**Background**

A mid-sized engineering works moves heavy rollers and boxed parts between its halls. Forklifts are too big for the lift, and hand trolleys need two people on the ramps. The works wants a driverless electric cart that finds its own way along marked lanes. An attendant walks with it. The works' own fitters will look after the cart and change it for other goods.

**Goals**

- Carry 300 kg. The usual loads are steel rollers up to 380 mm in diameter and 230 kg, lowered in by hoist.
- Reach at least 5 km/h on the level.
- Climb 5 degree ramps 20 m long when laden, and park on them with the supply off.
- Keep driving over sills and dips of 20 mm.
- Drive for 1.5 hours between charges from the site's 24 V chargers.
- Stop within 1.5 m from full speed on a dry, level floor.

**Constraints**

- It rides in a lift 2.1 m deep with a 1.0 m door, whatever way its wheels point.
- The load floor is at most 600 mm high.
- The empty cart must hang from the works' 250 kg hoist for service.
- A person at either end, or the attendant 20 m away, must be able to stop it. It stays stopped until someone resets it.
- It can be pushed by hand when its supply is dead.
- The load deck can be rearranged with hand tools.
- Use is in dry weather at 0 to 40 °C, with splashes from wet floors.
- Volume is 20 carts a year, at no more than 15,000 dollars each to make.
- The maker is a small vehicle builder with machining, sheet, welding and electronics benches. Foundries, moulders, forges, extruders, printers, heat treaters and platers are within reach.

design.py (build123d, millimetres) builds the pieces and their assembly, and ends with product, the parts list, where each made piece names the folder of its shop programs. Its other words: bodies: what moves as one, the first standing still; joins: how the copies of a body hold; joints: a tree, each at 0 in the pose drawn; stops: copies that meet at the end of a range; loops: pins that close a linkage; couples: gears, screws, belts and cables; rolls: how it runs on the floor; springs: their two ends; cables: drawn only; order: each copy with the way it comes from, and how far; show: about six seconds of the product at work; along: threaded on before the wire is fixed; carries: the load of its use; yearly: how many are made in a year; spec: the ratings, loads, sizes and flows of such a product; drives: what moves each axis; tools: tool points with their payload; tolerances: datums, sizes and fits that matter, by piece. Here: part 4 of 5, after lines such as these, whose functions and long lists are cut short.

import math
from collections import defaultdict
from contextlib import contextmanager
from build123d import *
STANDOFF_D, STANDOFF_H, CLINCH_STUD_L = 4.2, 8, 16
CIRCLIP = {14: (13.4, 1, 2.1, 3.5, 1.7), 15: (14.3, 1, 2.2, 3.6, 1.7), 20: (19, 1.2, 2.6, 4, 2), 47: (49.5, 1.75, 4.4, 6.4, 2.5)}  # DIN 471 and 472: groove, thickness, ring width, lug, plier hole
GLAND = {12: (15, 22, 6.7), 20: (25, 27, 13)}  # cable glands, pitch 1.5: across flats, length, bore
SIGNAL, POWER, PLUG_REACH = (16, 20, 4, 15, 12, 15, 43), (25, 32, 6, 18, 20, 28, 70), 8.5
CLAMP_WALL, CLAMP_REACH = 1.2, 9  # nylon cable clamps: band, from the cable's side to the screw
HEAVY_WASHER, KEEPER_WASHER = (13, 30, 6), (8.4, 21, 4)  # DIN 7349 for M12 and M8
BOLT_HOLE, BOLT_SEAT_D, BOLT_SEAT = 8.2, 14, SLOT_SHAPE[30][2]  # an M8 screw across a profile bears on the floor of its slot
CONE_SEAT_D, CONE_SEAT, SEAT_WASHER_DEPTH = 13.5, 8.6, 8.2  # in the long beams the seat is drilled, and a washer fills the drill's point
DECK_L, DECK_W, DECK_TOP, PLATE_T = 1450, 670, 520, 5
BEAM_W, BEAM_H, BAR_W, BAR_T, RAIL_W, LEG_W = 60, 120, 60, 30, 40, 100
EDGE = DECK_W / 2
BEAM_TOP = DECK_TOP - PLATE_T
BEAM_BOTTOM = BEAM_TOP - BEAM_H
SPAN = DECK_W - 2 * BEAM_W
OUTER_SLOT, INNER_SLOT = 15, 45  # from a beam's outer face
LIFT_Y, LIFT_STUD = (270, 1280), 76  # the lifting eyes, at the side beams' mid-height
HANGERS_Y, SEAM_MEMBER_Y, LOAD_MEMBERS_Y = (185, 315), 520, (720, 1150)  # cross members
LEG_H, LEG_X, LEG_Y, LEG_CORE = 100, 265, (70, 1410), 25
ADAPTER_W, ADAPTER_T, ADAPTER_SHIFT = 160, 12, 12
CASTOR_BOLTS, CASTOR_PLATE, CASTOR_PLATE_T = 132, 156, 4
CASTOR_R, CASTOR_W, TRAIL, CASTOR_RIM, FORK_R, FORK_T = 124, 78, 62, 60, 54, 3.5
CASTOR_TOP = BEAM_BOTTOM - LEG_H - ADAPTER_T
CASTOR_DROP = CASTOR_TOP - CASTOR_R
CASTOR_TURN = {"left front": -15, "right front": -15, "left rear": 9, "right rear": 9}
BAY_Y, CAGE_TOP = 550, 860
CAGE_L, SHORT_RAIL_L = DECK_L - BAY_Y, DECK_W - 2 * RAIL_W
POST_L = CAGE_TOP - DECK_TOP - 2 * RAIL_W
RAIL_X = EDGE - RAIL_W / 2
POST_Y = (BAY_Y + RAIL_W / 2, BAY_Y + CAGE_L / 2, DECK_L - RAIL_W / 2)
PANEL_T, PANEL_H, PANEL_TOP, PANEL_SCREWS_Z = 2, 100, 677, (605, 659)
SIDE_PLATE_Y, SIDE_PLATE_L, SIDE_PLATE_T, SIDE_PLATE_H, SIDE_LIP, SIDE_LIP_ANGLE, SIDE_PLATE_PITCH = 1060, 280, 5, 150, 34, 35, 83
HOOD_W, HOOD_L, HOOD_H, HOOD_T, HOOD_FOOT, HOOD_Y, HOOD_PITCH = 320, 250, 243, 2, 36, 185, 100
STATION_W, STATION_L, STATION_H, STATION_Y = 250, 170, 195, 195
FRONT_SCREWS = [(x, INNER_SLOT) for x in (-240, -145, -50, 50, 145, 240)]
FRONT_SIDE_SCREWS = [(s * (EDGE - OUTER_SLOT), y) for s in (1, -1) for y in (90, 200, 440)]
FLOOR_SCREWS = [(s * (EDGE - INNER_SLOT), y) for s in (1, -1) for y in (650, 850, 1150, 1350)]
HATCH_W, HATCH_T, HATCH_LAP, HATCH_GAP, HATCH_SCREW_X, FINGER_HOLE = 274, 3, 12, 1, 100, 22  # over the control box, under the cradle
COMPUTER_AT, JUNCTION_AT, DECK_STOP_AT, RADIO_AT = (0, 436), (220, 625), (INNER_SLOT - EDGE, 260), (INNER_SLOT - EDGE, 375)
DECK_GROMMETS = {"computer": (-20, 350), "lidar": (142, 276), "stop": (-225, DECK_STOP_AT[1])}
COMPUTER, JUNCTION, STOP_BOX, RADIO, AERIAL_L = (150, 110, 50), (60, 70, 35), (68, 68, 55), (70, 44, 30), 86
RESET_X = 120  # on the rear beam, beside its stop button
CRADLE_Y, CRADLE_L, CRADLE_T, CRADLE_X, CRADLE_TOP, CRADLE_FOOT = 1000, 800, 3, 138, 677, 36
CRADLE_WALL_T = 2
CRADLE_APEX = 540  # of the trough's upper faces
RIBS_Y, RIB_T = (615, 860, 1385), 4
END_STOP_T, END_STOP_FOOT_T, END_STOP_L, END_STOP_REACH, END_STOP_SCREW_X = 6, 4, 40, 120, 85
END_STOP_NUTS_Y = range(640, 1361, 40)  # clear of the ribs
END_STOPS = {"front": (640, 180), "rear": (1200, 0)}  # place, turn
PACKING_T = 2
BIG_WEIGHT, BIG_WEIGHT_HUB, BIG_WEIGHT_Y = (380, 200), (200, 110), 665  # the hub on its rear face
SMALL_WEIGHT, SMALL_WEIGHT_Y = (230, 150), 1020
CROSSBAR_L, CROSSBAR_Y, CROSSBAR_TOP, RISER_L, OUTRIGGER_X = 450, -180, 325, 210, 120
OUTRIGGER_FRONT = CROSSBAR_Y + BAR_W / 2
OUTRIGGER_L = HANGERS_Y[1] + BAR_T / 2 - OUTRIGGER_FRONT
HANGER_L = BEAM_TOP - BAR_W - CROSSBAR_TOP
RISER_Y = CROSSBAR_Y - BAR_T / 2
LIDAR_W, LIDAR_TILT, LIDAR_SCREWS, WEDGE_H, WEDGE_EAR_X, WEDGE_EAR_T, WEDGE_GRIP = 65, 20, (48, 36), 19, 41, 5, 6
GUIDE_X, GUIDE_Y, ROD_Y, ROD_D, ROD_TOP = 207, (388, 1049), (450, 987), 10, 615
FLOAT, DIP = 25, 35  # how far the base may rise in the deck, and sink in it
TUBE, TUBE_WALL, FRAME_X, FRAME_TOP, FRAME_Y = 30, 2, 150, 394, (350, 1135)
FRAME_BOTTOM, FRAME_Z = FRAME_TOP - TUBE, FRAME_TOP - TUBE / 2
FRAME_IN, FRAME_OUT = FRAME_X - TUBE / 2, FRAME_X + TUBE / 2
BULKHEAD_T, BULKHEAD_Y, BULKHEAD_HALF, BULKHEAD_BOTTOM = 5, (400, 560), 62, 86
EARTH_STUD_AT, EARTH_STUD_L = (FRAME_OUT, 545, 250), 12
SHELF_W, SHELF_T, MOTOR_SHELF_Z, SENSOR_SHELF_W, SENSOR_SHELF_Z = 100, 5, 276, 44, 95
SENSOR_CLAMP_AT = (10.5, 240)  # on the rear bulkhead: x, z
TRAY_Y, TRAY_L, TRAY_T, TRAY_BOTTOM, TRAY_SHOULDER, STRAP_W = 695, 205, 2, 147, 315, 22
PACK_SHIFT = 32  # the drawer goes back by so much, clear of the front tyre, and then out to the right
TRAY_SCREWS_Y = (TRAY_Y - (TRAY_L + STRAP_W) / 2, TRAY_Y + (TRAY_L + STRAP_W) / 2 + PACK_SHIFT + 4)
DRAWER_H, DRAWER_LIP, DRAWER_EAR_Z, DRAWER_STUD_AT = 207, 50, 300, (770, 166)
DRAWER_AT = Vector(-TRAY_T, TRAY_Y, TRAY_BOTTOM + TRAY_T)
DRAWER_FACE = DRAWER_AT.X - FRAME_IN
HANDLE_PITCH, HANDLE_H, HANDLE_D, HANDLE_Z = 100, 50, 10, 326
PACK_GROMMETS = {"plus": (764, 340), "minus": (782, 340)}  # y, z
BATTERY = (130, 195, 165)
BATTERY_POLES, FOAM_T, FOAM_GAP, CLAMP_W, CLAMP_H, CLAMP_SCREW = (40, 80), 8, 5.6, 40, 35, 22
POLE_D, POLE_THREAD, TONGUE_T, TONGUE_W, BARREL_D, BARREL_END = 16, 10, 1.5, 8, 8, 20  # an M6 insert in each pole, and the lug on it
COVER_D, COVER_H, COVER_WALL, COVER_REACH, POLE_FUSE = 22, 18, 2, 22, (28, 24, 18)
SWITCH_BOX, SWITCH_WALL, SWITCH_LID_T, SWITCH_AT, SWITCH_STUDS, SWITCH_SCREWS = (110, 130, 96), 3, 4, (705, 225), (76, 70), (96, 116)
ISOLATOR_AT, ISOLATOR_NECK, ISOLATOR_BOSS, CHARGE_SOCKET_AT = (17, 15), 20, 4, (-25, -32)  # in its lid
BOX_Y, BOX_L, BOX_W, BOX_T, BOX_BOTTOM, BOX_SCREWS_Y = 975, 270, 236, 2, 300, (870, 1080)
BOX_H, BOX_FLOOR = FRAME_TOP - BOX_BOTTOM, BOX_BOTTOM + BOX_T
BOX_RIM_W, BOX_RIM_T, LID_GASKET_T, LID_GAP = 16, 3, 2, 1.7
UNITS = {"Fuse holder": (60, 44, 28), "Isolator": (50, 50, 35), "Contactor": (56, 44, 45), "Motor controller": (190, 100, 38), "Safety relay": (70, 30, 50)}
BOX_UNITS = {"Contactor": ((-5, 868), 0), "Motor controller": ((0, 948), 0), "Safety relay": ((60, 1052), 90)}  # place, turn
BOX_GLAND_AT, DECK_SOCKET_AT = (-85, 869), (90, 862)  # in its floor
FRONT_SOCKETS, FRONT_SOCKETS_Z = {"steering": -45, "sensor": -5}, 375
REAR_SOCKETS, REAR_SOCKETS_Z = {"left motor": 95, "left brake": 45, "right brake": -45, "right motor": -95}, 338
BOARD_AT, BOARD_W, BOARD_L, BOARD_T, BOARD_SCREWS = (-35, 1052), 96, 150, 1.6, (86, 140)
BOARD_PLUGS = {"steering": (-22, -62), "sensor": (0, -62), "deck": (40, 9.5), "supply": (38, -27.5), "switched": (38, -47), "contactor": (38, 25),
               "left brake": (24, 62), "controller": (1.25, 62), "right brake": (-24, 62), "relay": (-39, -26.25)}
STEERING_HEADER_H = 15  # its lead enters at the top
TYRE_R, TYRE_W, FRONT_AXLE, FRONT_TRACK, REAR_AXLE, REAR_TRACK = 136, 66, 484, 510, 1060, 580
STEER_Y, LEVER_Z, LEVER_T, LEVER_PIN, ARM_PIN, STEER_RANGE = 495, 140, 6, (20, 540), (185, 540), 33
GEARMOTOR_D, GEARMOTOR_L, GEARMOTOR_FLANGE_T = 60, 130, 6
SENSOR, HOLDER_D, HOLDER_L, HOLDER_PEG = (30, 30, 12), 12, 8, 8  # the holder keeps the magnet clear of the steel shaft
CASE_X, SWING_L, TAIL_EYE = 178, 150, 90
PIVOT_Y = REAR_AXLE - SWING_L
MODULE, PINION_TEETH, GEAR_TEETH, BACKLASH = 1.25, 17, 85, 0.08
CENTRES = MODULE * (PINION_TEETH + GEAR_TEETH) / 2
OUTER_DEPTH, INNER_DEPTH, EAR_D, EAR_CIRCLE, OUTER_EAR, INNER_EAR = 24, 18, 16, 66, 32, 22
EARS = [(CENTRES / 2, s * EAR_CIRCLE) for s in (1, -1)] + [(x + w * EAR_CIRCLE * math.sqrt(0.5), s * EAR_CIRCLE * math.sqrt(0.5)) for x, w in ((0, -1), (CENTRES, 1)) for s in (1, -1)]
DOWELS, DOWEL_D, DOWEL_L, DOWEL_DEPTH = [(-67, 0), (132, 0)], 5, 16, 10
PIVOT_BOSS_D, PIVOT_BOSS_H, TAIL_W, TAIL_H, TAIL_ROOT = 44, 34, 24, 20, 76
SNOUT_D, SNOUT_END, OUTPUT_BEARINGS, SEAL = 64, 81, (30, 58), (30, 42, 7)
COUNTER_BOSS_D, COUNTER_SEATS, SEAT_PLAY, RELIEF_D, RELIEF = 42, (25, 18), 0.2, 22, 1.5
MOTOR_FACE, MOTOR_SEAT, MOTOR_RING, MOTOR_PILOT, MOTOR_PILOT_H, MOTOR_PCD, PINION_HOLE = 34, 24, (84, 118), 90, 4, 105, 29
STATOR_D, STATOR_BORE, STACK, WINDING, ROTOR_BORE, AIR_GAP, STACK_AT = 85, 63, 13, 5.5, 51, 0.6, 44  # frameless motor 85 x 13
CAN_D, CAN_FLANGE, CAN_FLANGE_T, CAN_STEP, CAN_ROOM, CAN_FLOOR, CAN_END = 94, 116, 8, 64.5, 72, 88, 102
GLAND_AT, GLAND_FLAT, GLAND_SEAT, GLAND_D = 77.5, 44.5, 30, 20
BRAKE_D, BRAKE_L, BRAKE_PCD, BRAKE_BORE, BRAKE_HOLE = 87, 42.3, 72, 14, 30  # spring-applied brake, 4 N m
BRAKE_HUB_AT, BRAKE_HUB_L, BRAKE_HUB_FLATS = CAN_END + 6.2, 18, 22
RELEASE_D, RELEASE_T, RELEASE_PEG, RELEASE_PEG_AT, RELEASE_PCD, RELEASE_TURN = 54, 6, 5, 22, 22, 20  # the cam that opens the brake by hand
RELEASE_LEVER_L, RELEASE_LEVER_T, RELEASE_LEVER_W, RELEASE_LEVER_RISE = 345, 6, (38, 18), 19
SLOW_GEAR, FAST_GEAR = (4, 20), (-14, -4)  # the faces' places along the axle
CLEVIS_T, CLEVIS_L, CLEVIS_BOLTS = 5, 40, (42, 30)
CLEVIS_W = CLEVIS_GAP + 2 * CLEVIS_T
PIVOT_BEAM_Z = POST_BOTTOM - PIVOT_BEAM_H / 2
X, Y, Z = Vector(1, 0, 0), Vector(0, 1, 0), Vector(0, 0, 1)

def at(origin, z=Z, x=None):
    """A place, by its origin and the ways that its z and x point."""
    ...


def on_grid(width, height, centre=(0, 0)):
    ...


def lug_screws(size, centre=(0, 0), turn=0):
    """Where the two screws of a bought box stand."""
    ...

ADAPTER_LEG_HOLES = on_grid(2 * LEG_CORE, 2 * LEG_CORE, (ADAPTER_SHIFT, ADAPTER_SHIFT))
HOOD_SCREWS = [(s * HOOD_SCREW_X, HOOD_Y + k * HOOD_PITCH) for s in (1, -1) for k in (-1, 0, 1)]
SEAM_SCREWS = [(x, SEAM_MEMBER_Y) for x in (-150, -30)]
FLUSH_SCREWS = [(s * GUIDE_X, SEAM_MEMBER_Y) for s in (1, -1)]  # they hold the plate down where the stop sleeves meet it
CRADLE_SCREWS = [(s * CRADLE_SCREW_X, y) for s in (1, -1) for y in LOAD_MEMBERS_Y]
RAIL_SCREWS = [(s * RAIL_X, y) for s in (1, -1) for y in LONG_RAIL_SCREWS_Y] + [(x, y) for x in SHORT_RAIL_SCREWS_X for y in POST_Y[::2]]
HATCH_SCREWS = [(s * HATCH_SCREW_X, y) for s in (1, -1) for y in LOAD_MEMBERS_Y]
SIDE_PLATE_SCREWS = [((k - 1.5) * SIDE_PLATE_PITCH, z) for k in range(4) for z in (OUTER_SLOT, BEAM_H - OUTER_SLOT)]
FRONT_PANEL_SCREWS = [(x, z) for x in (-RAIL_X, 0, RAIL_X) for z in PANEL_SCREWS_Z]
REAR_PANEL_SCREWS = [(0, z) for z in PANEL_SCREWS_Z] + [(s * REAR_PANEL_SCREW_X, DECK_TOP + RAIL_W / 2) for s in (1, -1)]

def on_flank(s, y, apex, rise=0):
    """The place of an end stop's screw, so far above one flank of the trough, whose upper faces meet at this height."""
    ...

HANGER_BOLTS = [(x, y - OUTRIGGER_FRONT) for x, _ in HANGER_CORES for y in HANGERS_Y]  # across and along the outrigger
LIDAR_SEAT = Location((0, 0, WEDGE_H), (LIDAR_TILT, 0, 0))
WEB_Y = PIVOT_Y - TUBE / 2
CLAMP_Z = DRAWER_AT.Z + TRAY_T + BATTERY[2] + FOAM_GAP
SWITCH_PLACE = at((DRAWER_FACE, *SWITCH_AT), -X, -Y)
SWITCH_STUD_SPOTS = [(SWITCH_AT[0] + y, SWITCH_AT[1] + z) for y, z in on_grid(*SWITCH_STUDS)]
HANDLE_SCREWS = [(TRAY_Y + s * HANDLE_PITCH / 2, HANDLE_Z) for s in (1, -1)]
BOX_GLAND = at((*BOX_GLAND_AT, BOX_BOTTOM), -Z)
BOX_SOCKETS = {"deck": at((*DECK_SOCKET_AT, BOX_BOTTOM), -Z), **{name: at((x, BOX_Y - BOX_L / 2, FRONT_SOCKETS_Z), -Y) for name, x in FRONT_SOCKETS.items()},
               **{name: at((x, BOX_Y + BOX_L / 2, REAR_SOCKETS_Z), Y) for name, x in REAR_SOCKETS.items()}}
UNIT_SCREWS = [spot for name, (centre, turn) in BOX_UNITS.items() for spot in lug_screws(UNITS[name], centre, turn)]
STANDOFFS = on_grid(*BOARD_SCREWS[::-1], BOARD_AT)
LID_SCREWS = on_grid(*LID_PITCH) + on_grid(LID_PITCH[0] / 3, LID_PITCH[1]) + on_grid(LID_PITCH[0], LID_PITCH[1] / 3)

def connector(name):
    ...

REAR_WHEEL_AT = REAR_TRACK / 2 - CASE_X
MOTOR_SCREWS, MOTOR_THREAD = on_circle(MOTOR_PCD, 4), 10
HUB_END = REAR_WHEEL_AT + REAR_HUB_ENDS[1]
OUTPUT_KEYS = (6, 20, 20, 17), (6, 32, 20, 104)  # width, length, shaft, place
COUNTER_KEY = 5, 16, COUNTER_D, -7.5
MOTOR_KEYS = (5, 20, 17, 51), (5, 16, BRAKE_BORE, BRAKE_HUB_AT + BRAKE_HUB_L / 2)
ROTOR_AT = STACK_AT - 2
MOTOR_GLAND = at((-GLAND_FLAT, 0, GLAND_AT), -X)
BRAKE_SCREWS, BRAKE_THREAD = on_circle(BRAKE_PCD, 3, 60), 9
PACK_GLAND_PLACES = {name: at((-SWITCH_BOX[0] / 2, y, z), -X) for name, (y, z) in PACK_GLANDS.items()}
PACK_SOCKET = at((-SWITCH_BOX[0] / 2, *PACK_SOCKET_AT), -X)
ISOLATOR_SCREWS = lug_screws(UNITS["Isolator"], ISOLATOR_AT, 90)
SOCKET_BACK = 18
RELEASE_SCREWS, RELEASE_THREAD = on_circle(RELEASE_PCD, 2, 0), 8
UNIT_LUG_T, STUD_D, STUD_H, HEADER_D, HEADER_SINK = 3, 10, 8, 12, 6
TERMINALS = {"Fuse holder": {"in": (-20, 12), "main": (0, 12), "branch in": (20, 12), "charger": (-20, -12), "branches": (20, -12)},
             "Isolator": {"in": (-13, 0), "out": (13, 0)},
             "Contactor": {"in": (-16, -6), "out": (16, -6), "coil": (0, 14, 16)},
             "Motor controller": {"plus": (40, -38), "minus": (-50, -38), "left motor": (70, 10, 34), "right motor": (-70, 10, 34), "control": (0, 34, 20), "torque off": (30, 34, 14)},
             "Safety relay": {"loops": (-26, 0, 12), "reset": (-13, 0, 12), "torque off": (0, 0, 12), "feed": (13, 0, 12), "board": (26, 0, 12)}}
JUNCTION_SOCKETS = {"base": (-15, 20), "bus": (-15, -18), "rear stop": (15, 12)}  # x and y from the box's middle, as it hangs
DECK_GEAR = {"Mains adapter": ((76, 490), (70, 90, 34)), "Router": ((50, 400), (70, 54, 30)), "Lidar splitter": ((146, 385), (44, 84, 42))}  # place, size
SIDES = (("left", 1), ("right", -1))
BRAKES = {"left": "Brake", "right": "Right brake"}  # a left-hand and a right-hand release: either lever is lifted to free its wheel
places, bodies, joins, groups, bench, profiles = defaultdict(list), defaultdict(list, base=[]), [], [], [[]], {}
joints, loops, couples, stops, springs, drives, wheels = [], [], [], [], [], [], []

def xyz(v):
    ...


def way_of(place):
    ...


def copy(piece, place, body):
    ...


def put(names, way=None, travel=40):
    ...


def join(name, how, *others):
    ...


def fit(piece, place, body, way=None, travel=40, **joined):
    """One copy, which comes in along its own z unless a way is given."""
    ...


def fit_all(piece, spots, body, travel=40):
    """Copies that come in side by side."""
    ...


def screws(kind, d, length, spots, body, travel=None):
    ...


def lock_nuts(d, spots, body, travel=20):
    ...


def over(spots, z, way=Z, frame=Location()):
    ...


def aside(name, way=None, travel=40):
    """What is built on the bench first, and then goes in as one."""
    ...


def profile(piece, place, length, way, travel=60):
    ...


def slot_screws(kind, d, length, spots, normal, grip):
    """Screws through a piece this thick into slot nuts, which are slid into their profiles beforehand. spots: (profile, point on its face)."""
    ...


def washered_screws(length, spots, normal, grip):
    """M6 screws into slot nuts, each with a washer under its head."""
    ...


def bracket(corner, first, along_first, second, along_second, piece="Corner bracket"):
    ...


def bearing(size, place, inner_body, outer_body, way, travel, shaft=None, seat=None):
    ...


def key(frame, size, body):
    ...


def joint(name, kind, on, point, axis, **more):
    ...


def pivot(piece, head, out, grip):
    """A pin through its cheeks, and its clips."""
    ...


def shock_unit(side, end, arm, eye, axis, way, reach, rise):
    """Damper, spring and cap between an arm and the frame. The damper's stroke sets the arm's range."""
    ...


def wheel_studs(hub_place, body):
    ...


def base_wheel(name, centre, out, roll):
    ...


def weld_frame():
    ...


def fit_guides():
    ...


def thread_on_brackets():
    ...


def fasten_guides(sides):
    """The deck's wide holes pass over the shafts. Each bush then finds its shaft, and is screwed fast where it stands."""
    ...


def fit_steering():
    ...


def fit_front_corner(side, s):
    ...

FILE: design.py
def fit_drive_unit(side, s):
    arm, wheel, counter, rotor, release = (f"{side} {part}" for part in ("swing arm", "rear wheel", "countershaft", "rotor", "brake release"))
    out, axle, hinge = s * X, Vector(s * CASE_X, REAR_AXLE, TYRE_R), Vector(s * CASE_X, PIVOT_Y, TYRE_R)
    outward = at(axle, out, -Y)
    inward, second = outward * Rot(180, 0, 0), Pos(CENTRES, 0, 0)
    face = Vector(s * CASE_X, PIVOT_Y - TUBE / 2, PIVOT_BEAM_Z)
    with aside(f"{side} clevis", -Z, 80):  # its plates are welded on with the beam's tube between them
        clevis = fit("Clevis", Pos(hinge), "base")
        fit("Clevis plate", at(face, -Y), "base", Z, weld=clevis)
        fit("Clevis back", at(face + Y * TUBE, Y), "base", Z, weld=clevis)
    screws("Sunk", 6, 50, over(on_grid(*CLEVIS_BOLTS), TUBE + CLEVIS_T, frame=at(face, Y)), "base")
    lock_nuts(6, over(on_grid(*CLEVIS_BOLTS), CLEVIS_T, frame=at(face, -Y)), "base")
    with aside(f"{side} drive unit", -Z, 200):
        outer = fit("Outer case", outward, arm)
        fit("Shaft seal", outward * at((0, 0, SNOUT_END - 0.5), -Z), arm, out, 15, press=outer)
        with aside(f"{side} output shaft", -out, 150):  # each bearing is pressed onto its shaft on the bench, and slides into its seat
            shaft = fit("Output shaft", outward, wheel)
            for z, way in zip(OUTPUT_BEARINGS, (-out, out)):
                bearing("6204", outward * Pos(0, 0, z), wheel, arm, way, 100, shaft)
        fit("Circlip 47", outward * Pos(0, 0, OUTPUT_BEARINGS[0] - CIRCLIP[47][1]), arm, -out, snap=outer)
        key(outward, OUTPUT_KEYS[0], wheel)
        with aside(f"{side} gears", -out, 50):  # they go in together, in mesh
            pinion = fit("Countershaft", outward * second, counter)
            key(outward * second, COUNTER_KEY, counter)
            fast = fit("Counter gear", outward * second, counter, -out)
            for frame, z in zip((outward, inward), COUNTER_SEATS):
                bearing("6001", frame * second * Pos(0, 0, z), counter, arm, way_of(frame), 20, pinion)
            slow = fit("Output gear", outward, wheel, Y)
        put([clip := copy("Circlip 20", outward * Pos(0, 0, SLOW_GEAR[0] - CIRCLIP[20][1]) * Rot(0, 0, -90), wheel)])["path"] = [xyz(-out * 5), [0, 15, 0], xyz(-out * 30)]
        join(clip, "snap", shaft)
        for place in over(DOWELS, -DOWEL_L / 2, frame=outward):
            fit("Dowel", place, arm, -out, 20, press=outer)
        fit("Case gasket", outward, arm, -out)  # the case is packed with 120 g of gear grease, for life
        inner = fit("Inner case", inward, arm, travel=50)
        screws("Cap", 5, 45, over(EARS, OUTER_EAR, frame=outward), arm)
        for frame, half in ((outward, outer), (inward, inner)):
            fit("Bush", frame * Pos(SWING_L, 0, PIVOT_BOSS_H), arm, travel=20, press=half)
        with aside(f"{side} armature", -out, 50):
            spindle = fit("Motor shaft", inward, rotor)
            bearing("6003", inward * Pos(0, 0, MOTOR_SEAT), rotor, arm, -out, 110, spindle)
            key(inward, MOTOR_KEYS[0], rotor)
            carrier = fit("Rotor carrier", inward, rotor, travel=100)
            magnets = fit("Rotor", inward * Pos(0, 0, ROTOR_AT), rotor, travel=95, glue=carrier)
            bearing("6002", inward * Pos(0, 0, CAN_FLOOR), rotor, arm, -out, 50, spindle)
        with aside(f"{side} stator", -out, 105):
            housing = fit("Motor housing", inward, arm)
            stack = inward * Pos(0, 0, STACK_AT)
            put(stator := [copy("Stator", stack, arm), copy("Windings", stack, arm), copy("Windings", stack * at((0, 0, STACK), -Z), arm), copy("Hall board", stack * Pos(0, 0, STACK + WINDING), arm)], out, 45)
            join(stator[0], "glue", housing)
            fit(f"Cable gland M{GLAND_D}", inward * MOTOR_GLAND, arm, travel=15)
        screws("Cap", 5, 16, over(MOTOR_SCREWS, MOTOR_FACE + CAN_FLANGE_T, frame=inward), arm)
        fit("Circlip 14", inward * Pos(0, 0, BRAKE_HUB_AT - CIRCLIP[BRAKE_BORE][1]), rotor, snap=spindle)
        key(inward, MOTOR_KEYS[1], rotor)
        fit("Brake hub", inward * Pos(0, 0, BRAKE_HUB_AT), rotor)
        fit("Circlip 14", inward * Pos(0, 0, BRAKE_HUB_AT + BRAKE_HUB_L), rotor, snap=spindle)
        end = inward * Pos(0, 0, CAN_END)
        cam = at((end * Pos(0, 0, BRAKE_L)).position, -out, Y)
        hand = BRAKES[side]
        put(brake := [copy(f"{hand} body", end, arm), copy(f"{hand} cam", cam, release), copy(f"{hand} plate", end, arm), copy(f"{hand} seal", end, arm),
                      copy(f"{hand} disc", inward * Pos(0, 0, BRAKE_HUB_AT), rotor)], -out, 40)
        screws("Cap", 4, 50, over(BRAKE_SCREWS, BRAKE_L, frame=end), arm)
        fit("Release lever", at((cam * Pos(0, 0, RELEASE_T + RELEASE_LEVER_T / 2)).position, X, Y.rotate(Axis.X, RELEASE_LEVER_RISE)), release, -out, 10)
        screws("Cap", 5, 12, over(RELEASE_SCREWS, RELEASE_T + RELEASE_LEVER_T, frame=cam), release)
        key(outward, OUTPUT_KEYS[1], wheel)
        with aside(f"{side} rear hub", out, 85):
            fit("Rear hub", hub_place := outward * Pos(0, 0, REAR_WHEEL_AT), wheel)
            wheel_studs(hub_place, wheel)
        fit("Heavy washer", outward * Pos(0, 0, HUB_END), wheel, travel=28)
        lock_nuts(12, [outward * Pos(0, 0, HUB_END + HEAVY_WASHER[2])], wheel)
    pivot("Swing pin", hinge + out * (CLEVIS_W / 2), out, CLEVIS_W)
    joint(arm, "hinge", "base", hinge, X)
    shock_unit(side, "Rear", arm, axle + Y * TAIL_EYE, out, Y, SWING_L + TAIL_EYE, 0)
    base_wheel(wheel, axle + out * REAR_WHEEL_AT, out, 90)
    for name, point in ((wheel, axle + out * REAR_WHEEL_AT), (counter, axle - Y * CENTRES), (rotor, axle - out * STACK_AT)):
        joint(name, "hinge", arm, point, X)
    joint(release, "hinge", arm, cam.position, X, range=[0, RELEASE_TURN], holds_by=brake[1::-1])
    stops.extend({"joint": release, "at": angle, "between": brake[1::-1]} for angle in (0, RELEASE_TURN))
    stage = -GEAR_TEETH / PINION_TEETH
    couples.extend([{"follows": counter, "drive": wheel, "ratio": stage, "between": [pinion, slow]}, {"follows": rotor, "drive": counter, "ratio": stage, "between": [spindle, fast]}])
    # 1.1 N m rated and 2.6 peak at 2925 rpm, through 25 : 1 at 93 %. A ramp of 6 degrees takes 40 N m when laden: the controller allows that for two minutes
    drives.append({"joint": wheel, "by": [stator[0], magnets], "rated": 25, "peak": 60, "speed": 702, "brake": True})


SWITCH_LID = SWITCH_PLACE * Pos(0, 0, SWITCH_BOX[2] + LID_GAP)


def unit_place(name):
    if name == "Fuse holder":
        return SWITCH_PLACE * Pos(0, -SWITCH_STUDS[1] / 2, SWITCH_WALL)
    if name == "Isolator":
        return SWITCH_LID * at((*ISOLATOR_AT, -ISOLATOR_BOSS), -Z, -Y)
    centre, turn = BOX_UNITS[name]
    return Pos(*centre, BOX_FLOOR) * Rot(0, 0, turn)


BOARD_Z = BOX_BOTTOM + STANDOFF_H
BOARD_PLACE = Pos(*BOARD_AT, BOARD_Z) * Rot(0, 0, -90)
BATTERY_Y = TRAY_Y - TRAY_L / 2 + TRAY_T + BATTERY[1] / 2  # foam on the rear lip presses them to the front one
BATTERY_PLACES = [Pos(DRAWER_AT.X + s * (BATTERY[0] + FOAM_GAP) / 2, BATTERY_Y, DRAWER_AT.Z + TRAY_T) * Rot(0, 0, 90 + 90 * s) for _, s in SIDES]
# Each pole: its battery, its end, and the way in which its lead leaves
POLES = {name: at((BATTERY_PLACES[k] * Pos(BATTERY_POLES[0], end * BATTERY_POLES[1] * (2 * k - 1), BATTERY[2] + STUD_H)).position, Z, way)
         for name, k, end, way in (("plus", 0, 1, -Y), ("link minus", 0, -1, Y), ("link plus", 1, -1, Y), ("minus", 1, 1, -X))}
SENSOR_CLAMP = at((SENSOR_CLAMP_AT[0], BULKHEAD_Y[1] + BULKHEAD_T, SENSOR_CLAMP_AT[1]), Y)
CHARGE_SOCKET = SWITCH_LID * Pos(*CHARGE_SOCKET_AT, SWITCH_LID_T)
SOCKETS = {**BOX_SOCKETS, "battery": SWITCH_PLACE * PACK_SOCKET}


def through_wall(piece, nut, place, wall, travel=14):
    fit(piece, place, "base", travel=22)
    fit(nut, place * at((0, 0, -wall), -Z), "base", travel=travel)


def connector_kind(name):
    return name.split()[-1].capitalize()


def fit_socket(name, wall):
    panel, _, _, tail, *_ = connector(name)
    through_wall(f"{connector_kind(name)} socket", f"Gland nut M{panel}", SOCKETS[name], wall, tail - wall + 0.5)


def plug_place(name):
    return SOCKETS[name] * Pos(0, 0, connector(name)[2])


def plug_in(name):
    away = Z if name in FRONT_SOCKETS else Y if name in REAR_SOCKETS else -X if name == "battery" else X
    put([copy(f"{connector_kind(name)} plug", plug_place(name), "base")])["path"] = [xyz(way_of(SOCKETS[name]) * 24), xyz(away * 150)]


def on_rails(ys, under=0, above=0):
    spots = [(s * FRAME_X, y) for _, s in SIDES for y in ys]
    screws("Cap", 6, 45, over(spots, FRAME_TOP + above), "base")
    for x, y in spots:
        put([copy("Lock nut M6", at((x, y, FRAME_BOTTOM - under), -Z), "base")])["path"] = [[0, 0, -22], *[[0, TUBE, 0]] * (y > WEB_Y), [x, 0, 0]]


def fit_electrics():
    fit("Cable clamp 3", SENSOR_CLAMP, "base", travel=10)
    screws("Cap", 5, 8, [SENSOR_CLAMP * Pos(0, 0, 2 * CLAMP_WALL)], "base")
    lock_nuts(6, [at(EARTH_STUD_AT, X) * Pos(0, 0, 1)], "base", 12)
    with aside("battery tray", -Z, 260):
        tray = fit("Battery tray", Pos(0, TRAY_Y, TRAY_BOTTOM), "base")
        join(tray, "press", *fit_all("Clinch nut M6", [at((TRAY_T - FRAME_IN, y, DRAWER_EAR_Z), X) for y in TRAY_SCREWS_Y], "base", 10))
    on_rails(TRAY_SCREWS_Y, under=TRAY_T)
    with aside("control box", Z, 140):
        box = fit("Control box", Pos(0, BOX_Y, BOX_BOTTOM), "base")
        ends = [fit(piece, at((0, y, BOX_BOTTOM), -Y), "base", way, weld=box) for piece, y, way in (("Box front", BOX_Y - BOX_L / 2 + BOX_T, -Y), ("Box back", BOX_Y + BOX_L / 2, Y))]
        rim = fit("Box rim", middle := Pos(0, BOX_Y, FRAME_TOP), "base", weld=[box, *ends])
        join(rim, "press", *fit_all("Clinch nut M4", over(LID_SCREWS, 0, -Z, middle), "base", 10))
        join(box, "press", *fit_all("Clinch nut M4", over(UNIT_SCREWS, BOX_BOTTOM, -Z), "base", 10), *[fit("Standoff", place, "base", -Z, 12) for place in over(STANDOFFS, BOX_BOTTOM)])
        for name, (centre, turn) in BOX_UNITS.items():
            fit(name, unit_place(name), "base", travel=110)
            screws("Cap", 4, 8, over(lug_screws(UNITS[name], centre, turn), BOX_FLOOR + UNIT_LUG_T), "base")
        fit("Vehicle board", BOARD_PLACE, "base", travel=100)
        screws("Cap", 3, 6, over(STANDOFFS, BOARD_Z + BOARD_T), "base")
        through_wall(f"Cable gland M{GLAND_D}", f"Gland nut M{GLAND_D}", BOX_GLAND, BOX_T)
        for name in BOX_SOCKETS:
            fit_socket(name, BOX_T)
    on_rails(BOX_SCREWS_Y, above=BOX_RIM_T)
    for name in BOX_SOCKETS:
        plug_in(name)


def fit_switch_box():
    with aside("switch box", -X, 30):
        fit("Switch box", SWITCH_PLACE, "base")
        for place in PACK_GLAND_PLACES.values():
            through_wall("Cable gland M12", "Gland nut M12", SWITCH_PLACE * place, SWITCH_WALL)
        fit_socket("battery", SWITCH_WALL)
    fit("Fuse holder", unit_place("Fuse holder"), "base", travel=100)
    lock_nuts(4, [SWITCH_PLACE * Pos(x, y, SWITCH_WALL + UNIT_LUG_T * (y < 0)) for x, y in on_grid(*SWITCH_STUDS)], "base")
    fit("Switch gasket", SWITCH_PLACE * Pos(0, 0, SWITCH_BOX[2]), "base")
    with aside("switch lid", -X, 60):
        fit("Switch lid", SWITCH_LID, "base")
        fit("Isolator", unit_place("Isolator"), "base")
        screws("Cap", 4, 8, over(ISOLATOR_SCREWS, -ISOLATOR_BOSS - UNIT_LUG_T, -Z, SWITCH_LID), "base")
        through_wall("Charge socket", "Socket nut", CHARGE_SOCKET, SWITCH_LID_T, 20)
    screws("Cap", 4, 10, over(on_grid(*SWITCH_SCREWS), SWITCH_LID_T, frame=SWITCH_LID), "base")


def fit_battery_pack():
    middle, inside = DRAWER_AT.X, DRAWER_FACE + TRAY_T
    with aside("battery pack"):
        drawer = fit("Battery drawer", Pos(DRAWER_AT), "base")
        for y, z in SWITCH_STUD_SPOTS:
            fit("Stud M4", at((inside, y, z), -X), "base", X, 20, press=drawer)
        fit("Stud M6", at((middle + FRAME_IN - TRAY_T, *DRAWER_STUD_AT), X), "base", -X, 20, press=drawer)
        fit("Battery pad", at((middle, TRAY_Y + TRAY_L / 2 - TRAY_T, DRAWER_AT.Z + DRAWER_LIP - CLAMP_W / 2), -Y), "base", Z, DRAWER_H, glue=drawer)
        with aside("left battery", Z, DRAWER_H + 10):
            battery = fit("Battery", BATTERY_PLACES[0], "base")
            fit("Battery pad", at((middle + FOAM_GAP / 2, BATTERY_Y, DRAWER_AT.Z + BATTERY[2] / 2), -X), "base", glue=battery)
        fit("Battery", BATTERY_PLACES[1], "base", travel=DRAWER_H + 10)
        fit("Drawer handle", at((DRAWER_FACE, TRAY_Y, HANDLE_Z), -X, Y), "base")
        screws("Cap", 5, 12, [at((inside, y, z), X) for y, z in HANDLE_SCREWS], "base")
        for y, z in PACK_GROMMETS.values():
            fit("Pack grommet", at((DRAWER_FACE, y, z), -X), "base", travel=10, snap=drawer)
        with aside("battery clamp", Z, 70):
            clamp = fit("Battery clamp", Pos(middle, TRAY_Y, CLAMP_Z), "base")
            fit("Battery pad", Pos(middle, TRAY_Y, CLAMP_Z - FOAM_T), "base", -Z, glue=clamp)
        for _, s in SIDES:
            screws("Cap", 6, 12, [at((middle + s * FRAME_IN, TRAY_Y, CLAMP_Z + CLAMP_SCREW), s * X)], "base")
            lock_nuts(6, [at((middle + s * (FRAME_IN - 2 * TRAY_T), TRAY_Y, CLAMP_Z + CLAMP_SCREW), -s * X)], "base")
        fit_switch_box()
        for k, (name, place) in enumerate(POLES.items()):
            fit("Pole fuse" if name == "plus" else "Pole lug", place, "base")
            screws("Cap", 6, 10, [place * Pos(0, 0, TONGUE_T)], "base")
            fit("Pole cover", place, "base", press=f"Battery-{k // 2 + 1}")
    bench[-1][-1] = {"put": ["@battery pack"], "path": [[0, PACK_SHIFT, 0], [-520, 0, 0]]}  # back on its tray, and out between the right wheels
    lock_nuts(6, [at((FRAME_IN, *DRAWER_STUD_AT), X)], "base")
    screws("Cap", 6, 10, [at((DRAWER_FACE, y, DRAWER_EAR_Z), -X) for y in TRAY_SCREWS_Y], "base")
    plug_in("battery")


def join_deck_frame():
    mid, member_z = BEAM_BOTTOM + BEAM_H / 2, BEAM_TOP - BAR_W / 2
    side_beam = lambda s: profile("Side beam", at((s * (EDGE - BEAM_W / 2), 0, mid), Y, s * X), DECK_L, X)
    sides = {-1: side_beam(-1)}
    ends = [profile("End beam", at((-SPAN / 2, y, mid), X), SPAN, X) for y in (BEAM_W / 2, DECK_L - BEAM_W / 2)]
    members = {y: profile("Cross member", at((-SPAN / 2, y, member_z), X, Z), SPAN, X) for y in (*HANGERS_Y, SEAM_MEMBER_Y, *LOAD_MEMBERS_Y)}
    sides[1] = side_beam(1)
    for _, s in SIDES:
        for beam, y, inward in zip(ends, (BEAM_W, DECK_L - BEAM_W), (Y, -Y)):
            bracket((s * SPAN / 2, y, BEAM_TOP - INNER_SLOT), beam, -s * X, sides[s], inward)
        for y, member in members.items():
            for e, slot in [(e, slot) for e in (1, -1) for slot in (INNER_SLOT, OUTER_SLOT)] if y in LOAD_MEMBERS_Y else [(1, INNER_SLOT)]:
                bracket((s * SPAN / 2, y + e * BAR_T / 2, BEAM_TOP - slot), member, -s * X, sides[s], e * Y)
        for y in LIFT_Y:  # 12 N m, as on the legs
            fit("Lifting eye", at((s * EDGE, y, mid), s * X, -Z), "deck", travel=LIFT_STUD + 10)
            fit("Keeper washer", at((s * (EDGE - BEAM_W), y, mid), -s * X), "deck", travel=20)
            lock_nuts(8, [at((s * (EDGE - BEAM_W - KEEPER_WASHER[2]), y, mid), -s * X)], "deck")
    return sides, ends, members


def fit_castors(sides, ends):
    for side, s in SIDES:
        for end, beam, y, e in zip(("front", "rear"), ends, LEG_Y, (1, -1)):
            name = f"{side} {end}"
            swivel = Vector(s * (LEG_X - ADAPTER_SHIFT), y + e * ADAPTER_SHIFT, CASTOR_TOP)
            leg = profile("Leg", Pos(s * LEG_X, y, BEAM_BOTTOM - LEG_H), LEG_H, -Z)
            fit_all("Seat washer", seats := over([(s * (LEG_X + LEG_CORE), y + k * LEG_CORE) for k in (1, -1)], BEAM_TOP - SEAT_WASHER_DEPTH), "deck", 15)
            screws("Cap", 8, 130, seats, "deck")  # 12 N m, which the beam's webs bear
            bracket((s * (LEG_X - LEG_W / 2), y - e * LEG_CORE, BEAM_BOTTOM), beam, -s * X, leg, -Z)
            bracket((s * (LEG_X + LEG_CORE), y + e * LEG_W / 2, BEAM_BOTTOM), sides[s], e * Y, leg, -Z)
            fit("Adapter plate", plate := Pos(swivel) * Rot(0, 0, math.degrees(math.atan2(-e, s)) - 45), "deck", -Z)
            screws("Sunk", 8, 30, over(ADAPTER_LEG_HOLES, 0, -Z, plate), "deck")
            fork = Pos(swivel) * Rot(0, 0, CASTOR_TURN[name])
            wheel = fork * at((0, TRAIL, -CASTOR_DROP), X)
            put(unit := [copy("Castor plate", Pos(swivel), "deck"), copy("Castor fork", fork, f"{name} castor"), copy("Castor rim", wheel, f"{name} castor wheel"), copy("Castor tyre", wheel, f"{name} castor wheel")], -Z)
            for place in over(on_grid(CASTOR_BOLTS, CASTOR_BOLTS), -CASTOR_PLATE_T, -Z, plate):
                screws("Hex", 10, 20, [place], "deck")
            joint(f"{name} castor", "hinge", "deck", swivel, Z)
            joint(f"{name} castor wheel", "hinge", f"{name} castor", wheel.position, way_of(wheel))
            wheels.append([f"{name} castor wheel", unit[-1]])


LIDAR_PLACE = Pos(0, RISER_Y, CROSSBAR_TOP + BAR_W) * LIDAR_SEAT
LIDAR_PLUG = LIDAR_PLACE * at((0, LIDAR_W / 2, 13), Y)


def fit_sensor_bar(members):
    level, outriggers = CROSSBAR_TOP - BAR_T / 2, {}
    for _, s in SIDES:
        for y in HANGERS_Y:
            hanger = profile("Hanger", Pos(s * OUTRIGGER_X, y, CROSSBAR_TOP), HANGER_L, -Z)
            for e in (1, -1):
                bracket((s * OUTRIGGER_X + e * BAR_W / 2, y, BEAM_TOP - BAR_W), members[y], e * X, hanger, -Z, "Small bracket")
        outriggers[s] = profile("Outrigger", at((s * OUTRIGGER_X, OUTRIGGER_FRONT, level), Y), OUTRIGGER_L, -Z)
        screws("Cap", 8, 40, over([(s * OUTRIGGER_X + x, OUTRIGGER_FRONT + along) for x, along in HANGER_BOLTS], CROSSBAR_TOP - BAR_T + BOLT_SEAT, -Z), "deck")
    crossbar = profile("Crossbar", at((-CROSSBAR_L / 2, CROSSBAR_Y, level), X), CROSSBAR_L, -Y)
    for _, s in SIDES:
        bracket((s * (OUTRIGGER_X - BAR_W / 2), OUTRIGGER_FRONT, level), crossbar, -s * X, outriggers[s], Y, "Small bracket")
        fit("Profile cap", at((s * CROSSBAR_L / 2, CROSSBAR_Y, level), s * X), "deck", travel=15, press=crossbar)
    riser = profile("Riser", at((-RISER_L / 2, RISER_Y, CROSSBAR_TOP + BAR_W / 2), X, Z), RISER_L, Z)
    for _, s in SIDES:
        bracket((s * (RISER_L / 2 - 16), CROSSBAR_Y, CROSSBAR_TOP), crossbar, Y, riser, Z, "Small bracket")
    with aside("lidar", Z):
        fit("Lidar wedge", Pos(0, RISER_Y, CROSSBAR_TOP + BAR_W), "deck")
        put([copy("Lidar body", LIDAR_PLACE, "deck"), copy("Lidar dome", LIDAR_PLACE * Pos(0, 0, 39), "deck"), copy("Lidar plug", LIDAR_PLUG, "deck")], way_of(LIDAR_PLACE))
        fit_all("Cap screw M3x10", over(on_grid(*LIDAR_SCREWS), -WEDGE_GRIP, -Z, LIDAR_PLACE), "deck", 40)
    slot_screws("Cap", 5, 12, [(riser, (s * WEDGE_EAR_X, RISER_Y, CROSSBAR_TOP + BAR_W)) for _, s in SIDES], Z, WEDGE_EAR_T)


def under_plate(piece, size, centre):
    fit(piece, at((*centre, BEAM_TOP), -Z), "deck")
    screws("Cap", 5, 8, over(lug_screws(size, centre), BEAM_TOP - UNIT_LUG_T, -Z), "deck")


def fit_plates(sides, ends, members):
    on_beam = lambda spots: [(sides[math.copysign(1, x)], (x, y, BEAM_TOP)) for x, y in spots]
    plate = fit("Front plate", Pos(0, 0, BEAM_TOP), "deck")
    slot_screws("Cap", 5, 12, on_beam(FRONT_SIDE_SCREWS) + [(host, (x, y, BEAM_TOP)) for host, spots in ((ends[0], FRONT_SCREWS), (members[SEAM_MEMBER_Y], SEAM_SCREWS)) for x, y in spots], Z, PLATE_T)
    slot_screws("Sunk", 5, 12, [(members[y], (x, y, BEAM_TOP)) for x, y in FLUSH_SCREWS], Z, PLATE_T)
    for spot in DECK_GROMMETS.values():
        fit("Deck grommet", Pos(*spot, DECK_TOP), "deck", travel=15, snap=plate)
    with aside("bay floor", Z):
        fit("Bay floor", Pos(0, 0, BEAM_TOP), "deck")
        low = cage_rails(DECK_TOP + RAIL_W / 2)
        slot_screws("Sunk", 5, 12, [(low[x if abs(x) == RAIL_X else y], (x, y, DECK_TOP)) for x, y in RAIL_SCREWS], -Z, PLATE_T)
    slot_screws("Cap", 5, 12, on_beam(FLOOR_SCREWS), Z, PLATE_T)
    under_plate("Computer", COMPUTER, COMPUTER_AT)
    under_plate("Junction box", JUNCTION, JUNCTION_AT)
    fit("Edge tape", Pos(0, 0, DECK_TOP), "deck", glue=plate)
    return low


def cage_rails(z):
    """The four rails at one height: the long ones by their x, the short ones by their y."""
    rails = {s * RAIL_X: profile("Long rail", at((s * RAIL_X, BAY_Y, z), Y), CAGE_L, Z) for _, s in SIDES}
    return rails | {y: profile("Short rail", at((-SHORT_RAIL_L / 2, y, z), X), SHORT_RAIL_L, Z) for y in POST_Y[::2]}

def build_cage(low):
    half, foot, head = RAIL_W / 2, DECK_TOP + RAIL_W, CAGE_TOP - RAIL_W
    spots = [(s * RAIL_X, y) for _, s in SIDES for y in POST_Y] + [(0, y) for y in POST_Y[::2]]
    ways = lambda x, y: [w for w, free in ((Y, x and y < POST_Y[2]), (-Y, x and y > POST_Y[0]), (X, y != POST_Y[1] and x < RAIL_X), (-X, y != POST_Y[1] and x > -RAIL_X)) if free]
    posts = {}
    for x, y in spots:
        posts[x, y], way = profile("Post", Pos(x, y, foot), POST_L, Z), ways(x, y)[0]
        bracket(Vector(x, y, foot) + way * half, low[x if way.Y else y], way, posts[x, y], Z)
    top = cage_rails(CAGE_TOP - half)
    for (x, y), post in posts.items():
        for way in ways(x, y):
            bracket(Vector(x, y, head) + way * half, top[x if way.Y else y], way, post, -Z)
        if x and y != POST_Y[1]:
            along, across = ways(x, y)
            bracket(Vector(x, y, head + half) + (along + across) * half, top[x], along, top[y], across)
    for _, s in SIDES:
        fit("Side panel", at((s * EDGE, POST_Y[1], PANEL_TOP), s * X, s * Y), "deck")
        washered_screws(12, [(posts[s * RAIL_X, y], (s * EDGE, y, z)) for y in POST_Y for z in PANEL_SCREWS_Z], s * X, PANEL_T)
    fit("Front panel", at((0, BAY_Y, PANEL_TOP), -Y), "deck", travel=20)
    washered_screws(12, [(posts[x, POST_Y[0]], (x, BAY_Y, z)) for x, z in FRONT_PANEL_SCREWS], -Y, PANEL_T)
    fit("Rear panel", at((0, DECK_L, PANEL_TOP), Y, -X), "deck")
    washered_screws(12, [(low[POST_Y[2]] if x else posts[0, POST_Y[2]], (x, DECK_L, z)) for x, z in REAR_PANEL_SCREWS], Y, PANEL_T)


STOP_PLACES = [at((0, DECK_L, BEAM_BOTTOM + INNER_SLOT), Y), at((*DECK_STOP_AT, DECK_TOP), Z, Y)]
RESET_PLACE = Pos(RESET_X, 0, 0) * STOP_PLACES[0]
RADIO_PLACE = at((*RADIO_AT, DECK_TOP), Z, Y)
# Cable clamps under the cross members: the cable's diameter, the screw's x and y, and the way from the cable to the screw.
# The stop buttons' cables run inboard of the guides, clear of the keepers, which rise with the base.
DECK_CLAMPS = {"lidar": [(7, 42, HANGERS_Y[0], X)], "bus": [(6, 150, SEAM_MEMBER_Y, -X)],
               "rear stop": [(5, 180, y, X) for y in LOAD_MEMBERS_Y] + [(5, 20, DECK_L - INNER_SLOT, X)],
               "front stop": [(5, -200, HANGERS_Y[1], -X), (5, -100, SEAM_MEMBER_Y, -Y), (5, 60, SEAM_MEMBER_Y, -Y)]}


def clamp_place(x, y, way):
    return at((x, y, BEAM_BOTTOM if y > LOAD_MEMBERS_Y[1] else BEAM_TOP - BAR_W), -Z, way)


def fit_cable_clamps(members, rear_beam):
    for d, x, y, way in sum(DECK_CLAMPS.values(), []):
        fit(f"Cable clamp {d}", place := clamp_place(x, y, way), "deck", travel=10)
        slot_screws("Cap", 5, 8, [(members.get(y, rear_beam), place.position)], -Z, 2 * CLAMP_WALL)


def fit_deck_gear(sides, ends):
    for _, s in SIDES:
        fit("Side plate", Pos(s * EDGE, SIDE_PLATE_Y, BEAM_BOTTOM) * Rot(0, 0, 90 - 90 * s), "deck", s * X)
        washered_screws(14, [(sides[s], (s * EDGE, SIDE_PLATE_Y + y, BEAM_BOTTOM + z)) for y, z in SIDE_PLATE_SCREWS], s * X, SIDE_PLATE_T)
    for place, beam, under, length in zip(STOP_PLACES, (ends[1], sides[-1]), (0, PLATE_T), (12, 16)):
        put([copy("Stop box", place, "deck"), copy("Stop button", place * Pos(0, 0, STOP_BOX[2]), "deck")], way_of(place))
        slot_screws("Cap", 5, length, [(beam, spot.position) for spot in over(lug_screws(STOP_BOX), -under, frame=place)], way_of(place), 5 + under)
    put([copy("Reset box", RESET_PLACE, "deck"), copy("Reset button", RESET_PLACE * Pos(0, 0, STOP_BOX[2]), "deck")], Y)
    slot_screws("Cap", 5, 12, [(ends[1], spot.position) for spot in over(lug_screws(STOP_BOX), 0, frame=RESET_PLACE)], Y, 5)
    fit("Radio stop", RADIO_PLACE, "deck")
    slot_screws("Cap", 5, 16, [(sides[-1], (x, y, BEAM_TOP)) for x, y in lug_screws(RADIO, RADIO_AT, 90)], Z, 5 + PLATE_T)
    fit("Power station", Pos(0, STATION_Y, DECK_TOP), "deck", rests="Front plate-1")  # on its rubber sole
    fit("Hood", Pos(0, HOOD_Y, DECK_TOP), "deck", travel=STATION_H + 10)
    screws("Cap", 5, 8, over(HOOD_SCREWS, DECK_TOP + HOOD_T), "deck")
    for name, (centre, _) in DECK_GEAR.items():
        fit(name, Pos(*centre, DECK_TOP), "deck", rests="Front plate-1")


def close_bay(members):
    """The control box is shut through the hatch once the cart is commissioned. It is serviced the same way: cradle, hatch, lid."""
    lid_z, reach = FRAME_TOP + BOX_RIM_T + LID_GAP, CAGE_TOP - FRAME_TOP
    fit("Lid gasket", Pos(0, BOX_Y, FRAME_TOP + BOX_RIM_T), "base", travel=reach)
    fit("Control lid", Pos(0, BOX_Y, lid_z), "base", travel=reach)
    screws("Cap", 4, 10, over(LID_SCREWS, lid_z + BOX_T, frame=Pos(0, BOX_Y)), "base", reach)
    fit("Floor hatch", Pos(0, 0, BEAM_TOP), "deck", travel=CAGE_TOP - BEAM_TOP)
    slot_screws("Cap", 5, 10, [(members[y], (x, y, BEAM_TOP)) for x, y in HATCH_SCREWS], Z, HATCH_T)
    with aside("cradle", Z, CAGE_TOP - BEAM_TOP):
        walls = [fit("Cradle wall", Pos(0, CRADLE_Y, DECK_TOP), "deck")]
        ribs = [fit("Cradle rib", at((0, y + RIB_T / 2, DECK_TOP), -Y), "deck", -X, weld=walls[0]) for y in RIBS_Y]
        walls.append(fit("Cradle wall", Pos(0, CRADLE_Y, DECK_TOP) * Rot(0, 0, 180), "deck", -X, weld=ribs))
        with aside("cradle trough", Z, 160):
            trough = fit("Cradle trough", Pos(0, CRADLE_Y, DECK_TOP), "deck")
            for _, s in SIDES:
                join(trough, "press", *fit_all("Clinch nut M6", [on_flank(s, y, CRADLE_APEX, -CRADLE_T) * Rot(180, 0, 0) for y in END_STOP_NUTS_Y], "deck", 10))
        join(trough, "weld", *walls, *ribs[::2])
        for name, (y, turn) in END_STOPS.items():
            with aside(f"{name} end stop", Z, 160):
                foot = fit("End stop foot", place := Pos(0, y, CRADLE_APEX) * Rot(0, 0, turn), "deck")
                fit("End stop", place * at((0, END_STOP_T - END_STOP_L / 2, 0), -Y), "deck", Z, weld=foot)
            for _, s in SIDES:
                screws("Cap", 6, 12, [on_flank(s, y, CRADLE_APEX, END_STOP_FOOT_T)], "deck")
    slot_screws("Cap", 6, 14, [(members[y], (x, y, BEAM_TOP)) for x, y in CRADLE_SCREWS], Z, PLATE_T + CRADLE_WALL_T)


def load_weights():
    for piece, (d, length), y, turn in (("Big weight", BIG_WEIGHT, BIG_WEIGHT_Y, 42), ("Small weight", SMALL_WEIGHT, SMALL_WEIGHT_Y, -38)):
        centre = CRADLE_APEX + (PACKING_T + d / 2) * math.sqrt(2)
        packing = fit(f"{piece} packing", Pos(0, y + length / 2 + 5, CRADLE_APEX), "deck", travel=340, rests="Cradle trough-1")
        with aside(piece.lower(), Z, 320):
            fit(piece, at((0, y, centre), Y, -X), "deck", rests=packing)
            fit("Eye bolt", Pos(0, y + length / 2, centre + d / 2 - 2) * Rot(0, 0, turn), "deck")


# Every screw that has no lock nut is set with medium threadlocker, which also seals those in the control box's floor.
weld_frame()
fit_guides()
fit_steering()
for side, s in SIDES:
    fit_front_corner(side, s)
    fit_drive_unit(side, s)
fit_electrics()
thread_on_brackets()
# The deck stands on its castors and the base moves in it: up over a bump, down into a dip. The joint counts this as the deck's travel
joint("deck", "slide", "base", (GUIDE_X, GUIDE_Y[0], DECK_TOP), Z, range=[-FLOAT, DIP])
stops.append({"joint": "deck", "at": -FLOAT, "between": ["Front plate-1", "Stop sleeve-1"]})
with aside("deck", Z, 640):
    side_beams, end_beams, cross_members = join_deck_frame()
    fit_castors(side_beams, end_beams)
    fit_sensor_bar(cross_members)
    fit_cable_clamps(cross_members, end_beams[1])
    build_cage(fit_plates(side_beams, end_beams, cross_members))
    fit_deck_gear(side_beams, end_beams)
fasten_guides(side_beams)
fit_battery_pack()
close_bay(cross_members)
load_weights()


# ================================================================ cables
def cable(d, finish, body, *way):
    """way: (point, direction) pairs; a body's name between them changes what the following ones move with."""
    through = []
    for item in way:
        if isinstance(item, str):
            body = item
        else:
            through.append([body, xyz(item[0]), xyz(Vector(item[1]).normalized())])
    return {"d": d, "finish": f"{finish} rubber", "through": through}


def terminal(unit, name):
    """The top of a stud, or the floor of a header."""
    x, y, *width = TERMINALS[unit][name]
    return (unit_place(unit) * Pos(x, y, UNITS[unit][2] + STUD_H - HEADER_SINK * len(width))).position


def lug(unit, name, way):
    """Where a ring lug leaves a stud, toward this way."""
    return terminal(unit, name) - way_of(unit_place(unit)) * (STUD_H / 2) + way * (STUD_D / 2)


def pole(name):
    """Where a lead leaves its lug on a pole, or the side of the fuse on the plus pole."""
    if name == "plus":
        return (POLES[name] * Pos(COVER_REACH + POLE_FUSE[0] / 2, -POLE_FUSE[1] / 2, TONGUE_T)).position, -X
    return (POLES[name] * Pos(BARREL_END, 0, TONGUE_T)).position, POLES[name].x_axis.direction


def plug(name):
    return (BOARD_PLACE * Pos(*BOARD_PLUGS[name], BOARD_T)).position


def arch(d, finish, start, end, top):
    """A jumper between two terminals that look up."""
    middle = (start + end) / 2
    return cable(d, finish, "base", (start, Z), ((middle.X, middle.Y, top), (end.X - start.X, end.Y - start.Y, 0)), (end, -Z))


def in_clamp(place, d):
    return (place * Pos(-d / 2 - CLAMP_REACH, 0, d / 2 + CLAMP_WALL)).position


def into_plug(name):
    return (plug_place(name) * Pos(0, 0, connector(name)[-1] - PLUG_REACH)).position, -way_of(SOCKETS[name])


def from_socket(name, x=0, y=0):
    return (SOCKETS[name] * Pos(x, y, -connector(name)[3])).position, -way_of(SOCKETS[name])


def through_gland(place, d):
    return [((place * Pos(0, 0, z)).position, -way_of(place)) for z in (GLAND[d][1], -8)]


def turned_round(spot):
    return spot[0], -spot[1]


def junction_socket(name):
    return Vector(*JUNCTION_AT, BEAM_TOP - JUNCTION[2]) + Vector(JUNCTION_SOCKETS[name])


def pack_cables():
    inside = lambda point, way: ((SWITCH_PLACE * Pos(*point)).position, (SWITCH_PLACE * Pos(*way)).position - SWITCH_PLACE.position)
    gland = lambda name: through_gland(SWITCH_PLACE * PACK_GLAND_PLACES[name], 12)
    grommet = lambda name: [((DRAWER_FACE + x, *PACK_GROMMETS[name]), -X) for x in (6, -3)]
    tail = lambda x, y: turned_round(from_socket("battery", x, y))
    charger = (CHARGE_SOCKET * Pos(0, 0, -SOCKET_BACK)).position
    return [
        cable(5, "red", "base", pole("link minus"), ((DRAWER_AT.X, 660, 326), -X), turned_round(pole("link plus"))),
        cable(5, "red", "base", pole("plus"), ((-60, 744, 332), (-1, 0.25, 0.1)), *grommet("plus"), ((-160, 790, 322), (0, 1, -0.8)), ((-159, 808, 290), -Z), *gland("plus"), (lug("Fuse holder", "in", Z), -Z)),
        cable(5, "black", "base", pole("minus"), ((-92, 777, 333), (-1, 0.2, 0.3)), *grommet("minus"), ((-172, 800, 325), (-0.5, 0.7, -0.8)), ((-183, 810, 292), -Z), *gland("minus"), inside((-20, 23, 58), (0, -1, 0.5)), tail(5, 0)),
        cable(5, "red", "base", (lug("Fuse holder", "main", Z), Z), inside((-7, 10, 46), (0, 1, 0.4)), (lug("Isolator", "in", Y), -Y)),
        cable(5, "red", "base", (lug("Isolator", "out", Y), Y), inside((-10, 1, 55), (-1, 0, 0.3)), tail(-3, 0)),
        cable(5, "red", "base", (lug("Isolator", "out", -Y), -Y), inside((40, -9, 46), (0.2, -1, -0.7)), (lug("Fuse holder", "branch in", -Y), Y)),
        cable(4, "grey", "base", (terminal("Fuse holder", "branches"), -X), inside((-2, -28, 66), (-1, 0.8, 0.3)), tail(-5, 5)),
        cable(2.5, "red", "base", (charger - Z * 3, X), (terminal("Fuse holder", "charger"), X)),
        cable(3, "black", "base", (charger + Z * 3, X), inside((-22, -15, 65), (-0.2, 0.8, -0.1)), tail(-8, 0)),
        cable(2, "red", "base", (terminal("Fuse holder", "branches") - Z * 3, -X), inside((0, -44, 56), (-1, 0.1, 0.5)), (charger - Y * 4, -X)),  # to the charge socket's break contact
        cable(13, "black", "base", turned_round(into_plug("battery")), ((-160, BOX_GLAND_AT[1], 228), X), ((-128, BOX_GLAND_AT[1], 230), X), *through_gland(BOX_GLAND, GLAND_D)),
    ]


def box_cables():
    entry = through_gland(BOX_GLAND, GLAND_D)[1][0]
    down = lambda unit, name: (terminal(unit, name), -Z)
    found = [
        arch(5, "red", entry + X * 3, terminal("Contactor", "in"), 380),
        arch(5, "red", terminal("Contactor", "out"), terminal("Motor controller", "plus"), 380),
        arch(5, "black", entry + Y * 3, terminal("Motor controller", "minus"), 376),
        cable(4, "grey", "base", (entry - X * 3, Z), ((-92, 905, 366), Y), ((-70, 980, 372), (0.1, 1, 0)), (plug("supply"), -Z)),
        cable(2, "red", "base", (entry - Y * 3, Z), ((-70, 900, 388), (0.6, 1, 0)), ((40, 1035, 386), (0.6, 1, 0)), down("Safety relay", "feed")),
        arch(2, "red", terminal("Safety relay", "feed"), plug("switched"), 382),
        arch(4, "yellow", terminal("Safety relay", "board"), plug("relay"), 386),
        arch(3, "yellow", terminal("Safety relay", "torque off"), terminal("Motor controller", "torque off"), 382),
        arch(3, "blue", plug("contactor"), terminal("Contactor", "coil"), 384),
        arch(3, "blue", terminal("Safety relay", "reset"), terminal("Contactor", "coil"), 388),
        cable(3, "blue", "base", from_socket("deck", 0, 4), ((98, 905, 384), Y), ((78, 1012, 386), (-0.5, 1, 0)), down("Safety relay", "reset")),
        arch(3, "grey", plug("controller"), terminal("Motor controller", "control"), 370),
        cable(4, "yellow", "base", from_socket("deck", 2), ((90, 900, 376), Y), ((70, 995, 382), (-0.3, 1, 0)), down("Safety relay", "loops")),
        cable(4, "ivory", "base", from_socket("deck", -2), ((80, 895, 368), (-0.4, 1, 0)), ((-10, 975, 372), (-0.6, 1, 0)), (plug("deck"), -Z)),
        cable(4, "black", "base", from_socket("steering"), ((-88, 1030, 372), (-0.2, 1, 0)), (plug("steering") + Z * STEERING_HEADER_H, -Z)),
        cable(3, "grey", "base", from_socket("sensor"), ((-80, 1020, 362), (-0.4, 1, 0)), (plug("sensor"), -Z)),
    ]
    for side, s in SIDES:
        found.append(cable(8, "black", "base", from_socket(f"{side} motor"), ((s * 92, 1000, 376), (-s * 0.2, -1, 0.2)), down("Motor controller", f"{side} motor")))  # its cores, without a sheath
    return found + [cable(4, "black", "base", from_socket("left brake"), ((37, 1072, 338), (-0.3, -1, 0)), ((28, 1046, 334), -Y), (plug("left brake"), -Z)),
                    cable(4, "black", "base", from_socket("right brake"), ((-25, 1076, 338), X), ((5, 1076, 334), X), (plug("right brake"), -Z))]


def base_cables():
    found = [
        cable(5, "black", "base", ((-GEARMOTOR_D / 2 + 3, STEER_Y, 385), -X), ((-52, 522, 381), Y), ((FRONT_SOCKETS["steering"], 620, FRONT_SOCKETS_Z), Y), into_plug("steering")),
        cable(3, "grey", "base", ((0, STEER_Y + SENSOR[0] / 2, SENSOR_SHELF_Z + SHELF_T + 10), Y), ((0, 556, 124), (0, 1, 0.3)), ((0, 576, 150), Z), (in_clamp(SENSOR_CLAMP, 3), Z),
              ((0, 572, 340), Z), ((FRONT_SOCKETS["sensor"], 610, FRONT_SOCKETS_Z), Y), into_plug("sensor")),
        cable(6, "ivory", "deck", (junction_socket("base"), -Z), ((194, 700, 400), (0, 0.5, -1)), "base", ((182, 738, 285), -Z), ((176, 775, 238), (-0.2, 1, -0.2)),
              ((150, 830, 226), (-0.7, 0.7, 0)), ((116, 856, 228), (-1, 0.3, 0.2)), into_plug("deck")),
    ]
    for side, s in SIDES:
        x = s * (CASE_X - GLAND_AT)
        found.append(cable(12, "black", f"{side} swing arm", *[((x, REAR_AXLE + GLAND_FLAT + y, TYRE_R), Y) for y in (-8, GLAND[GLAND_D][1])],
                           "base", ((s * 98, 1245, 250), Z), into_plug(f"{side} motor")))
        found.append(cable(5, "black", f"{side} swing arm", ((s * (CASE_X - CAN_END - 32), REAR_AXLE + BRAKE_D / 2, TYRE_R), Y), "base", ((s * 48, 1210, 260), Z), into_plug(f"{side} brake")))
    return found
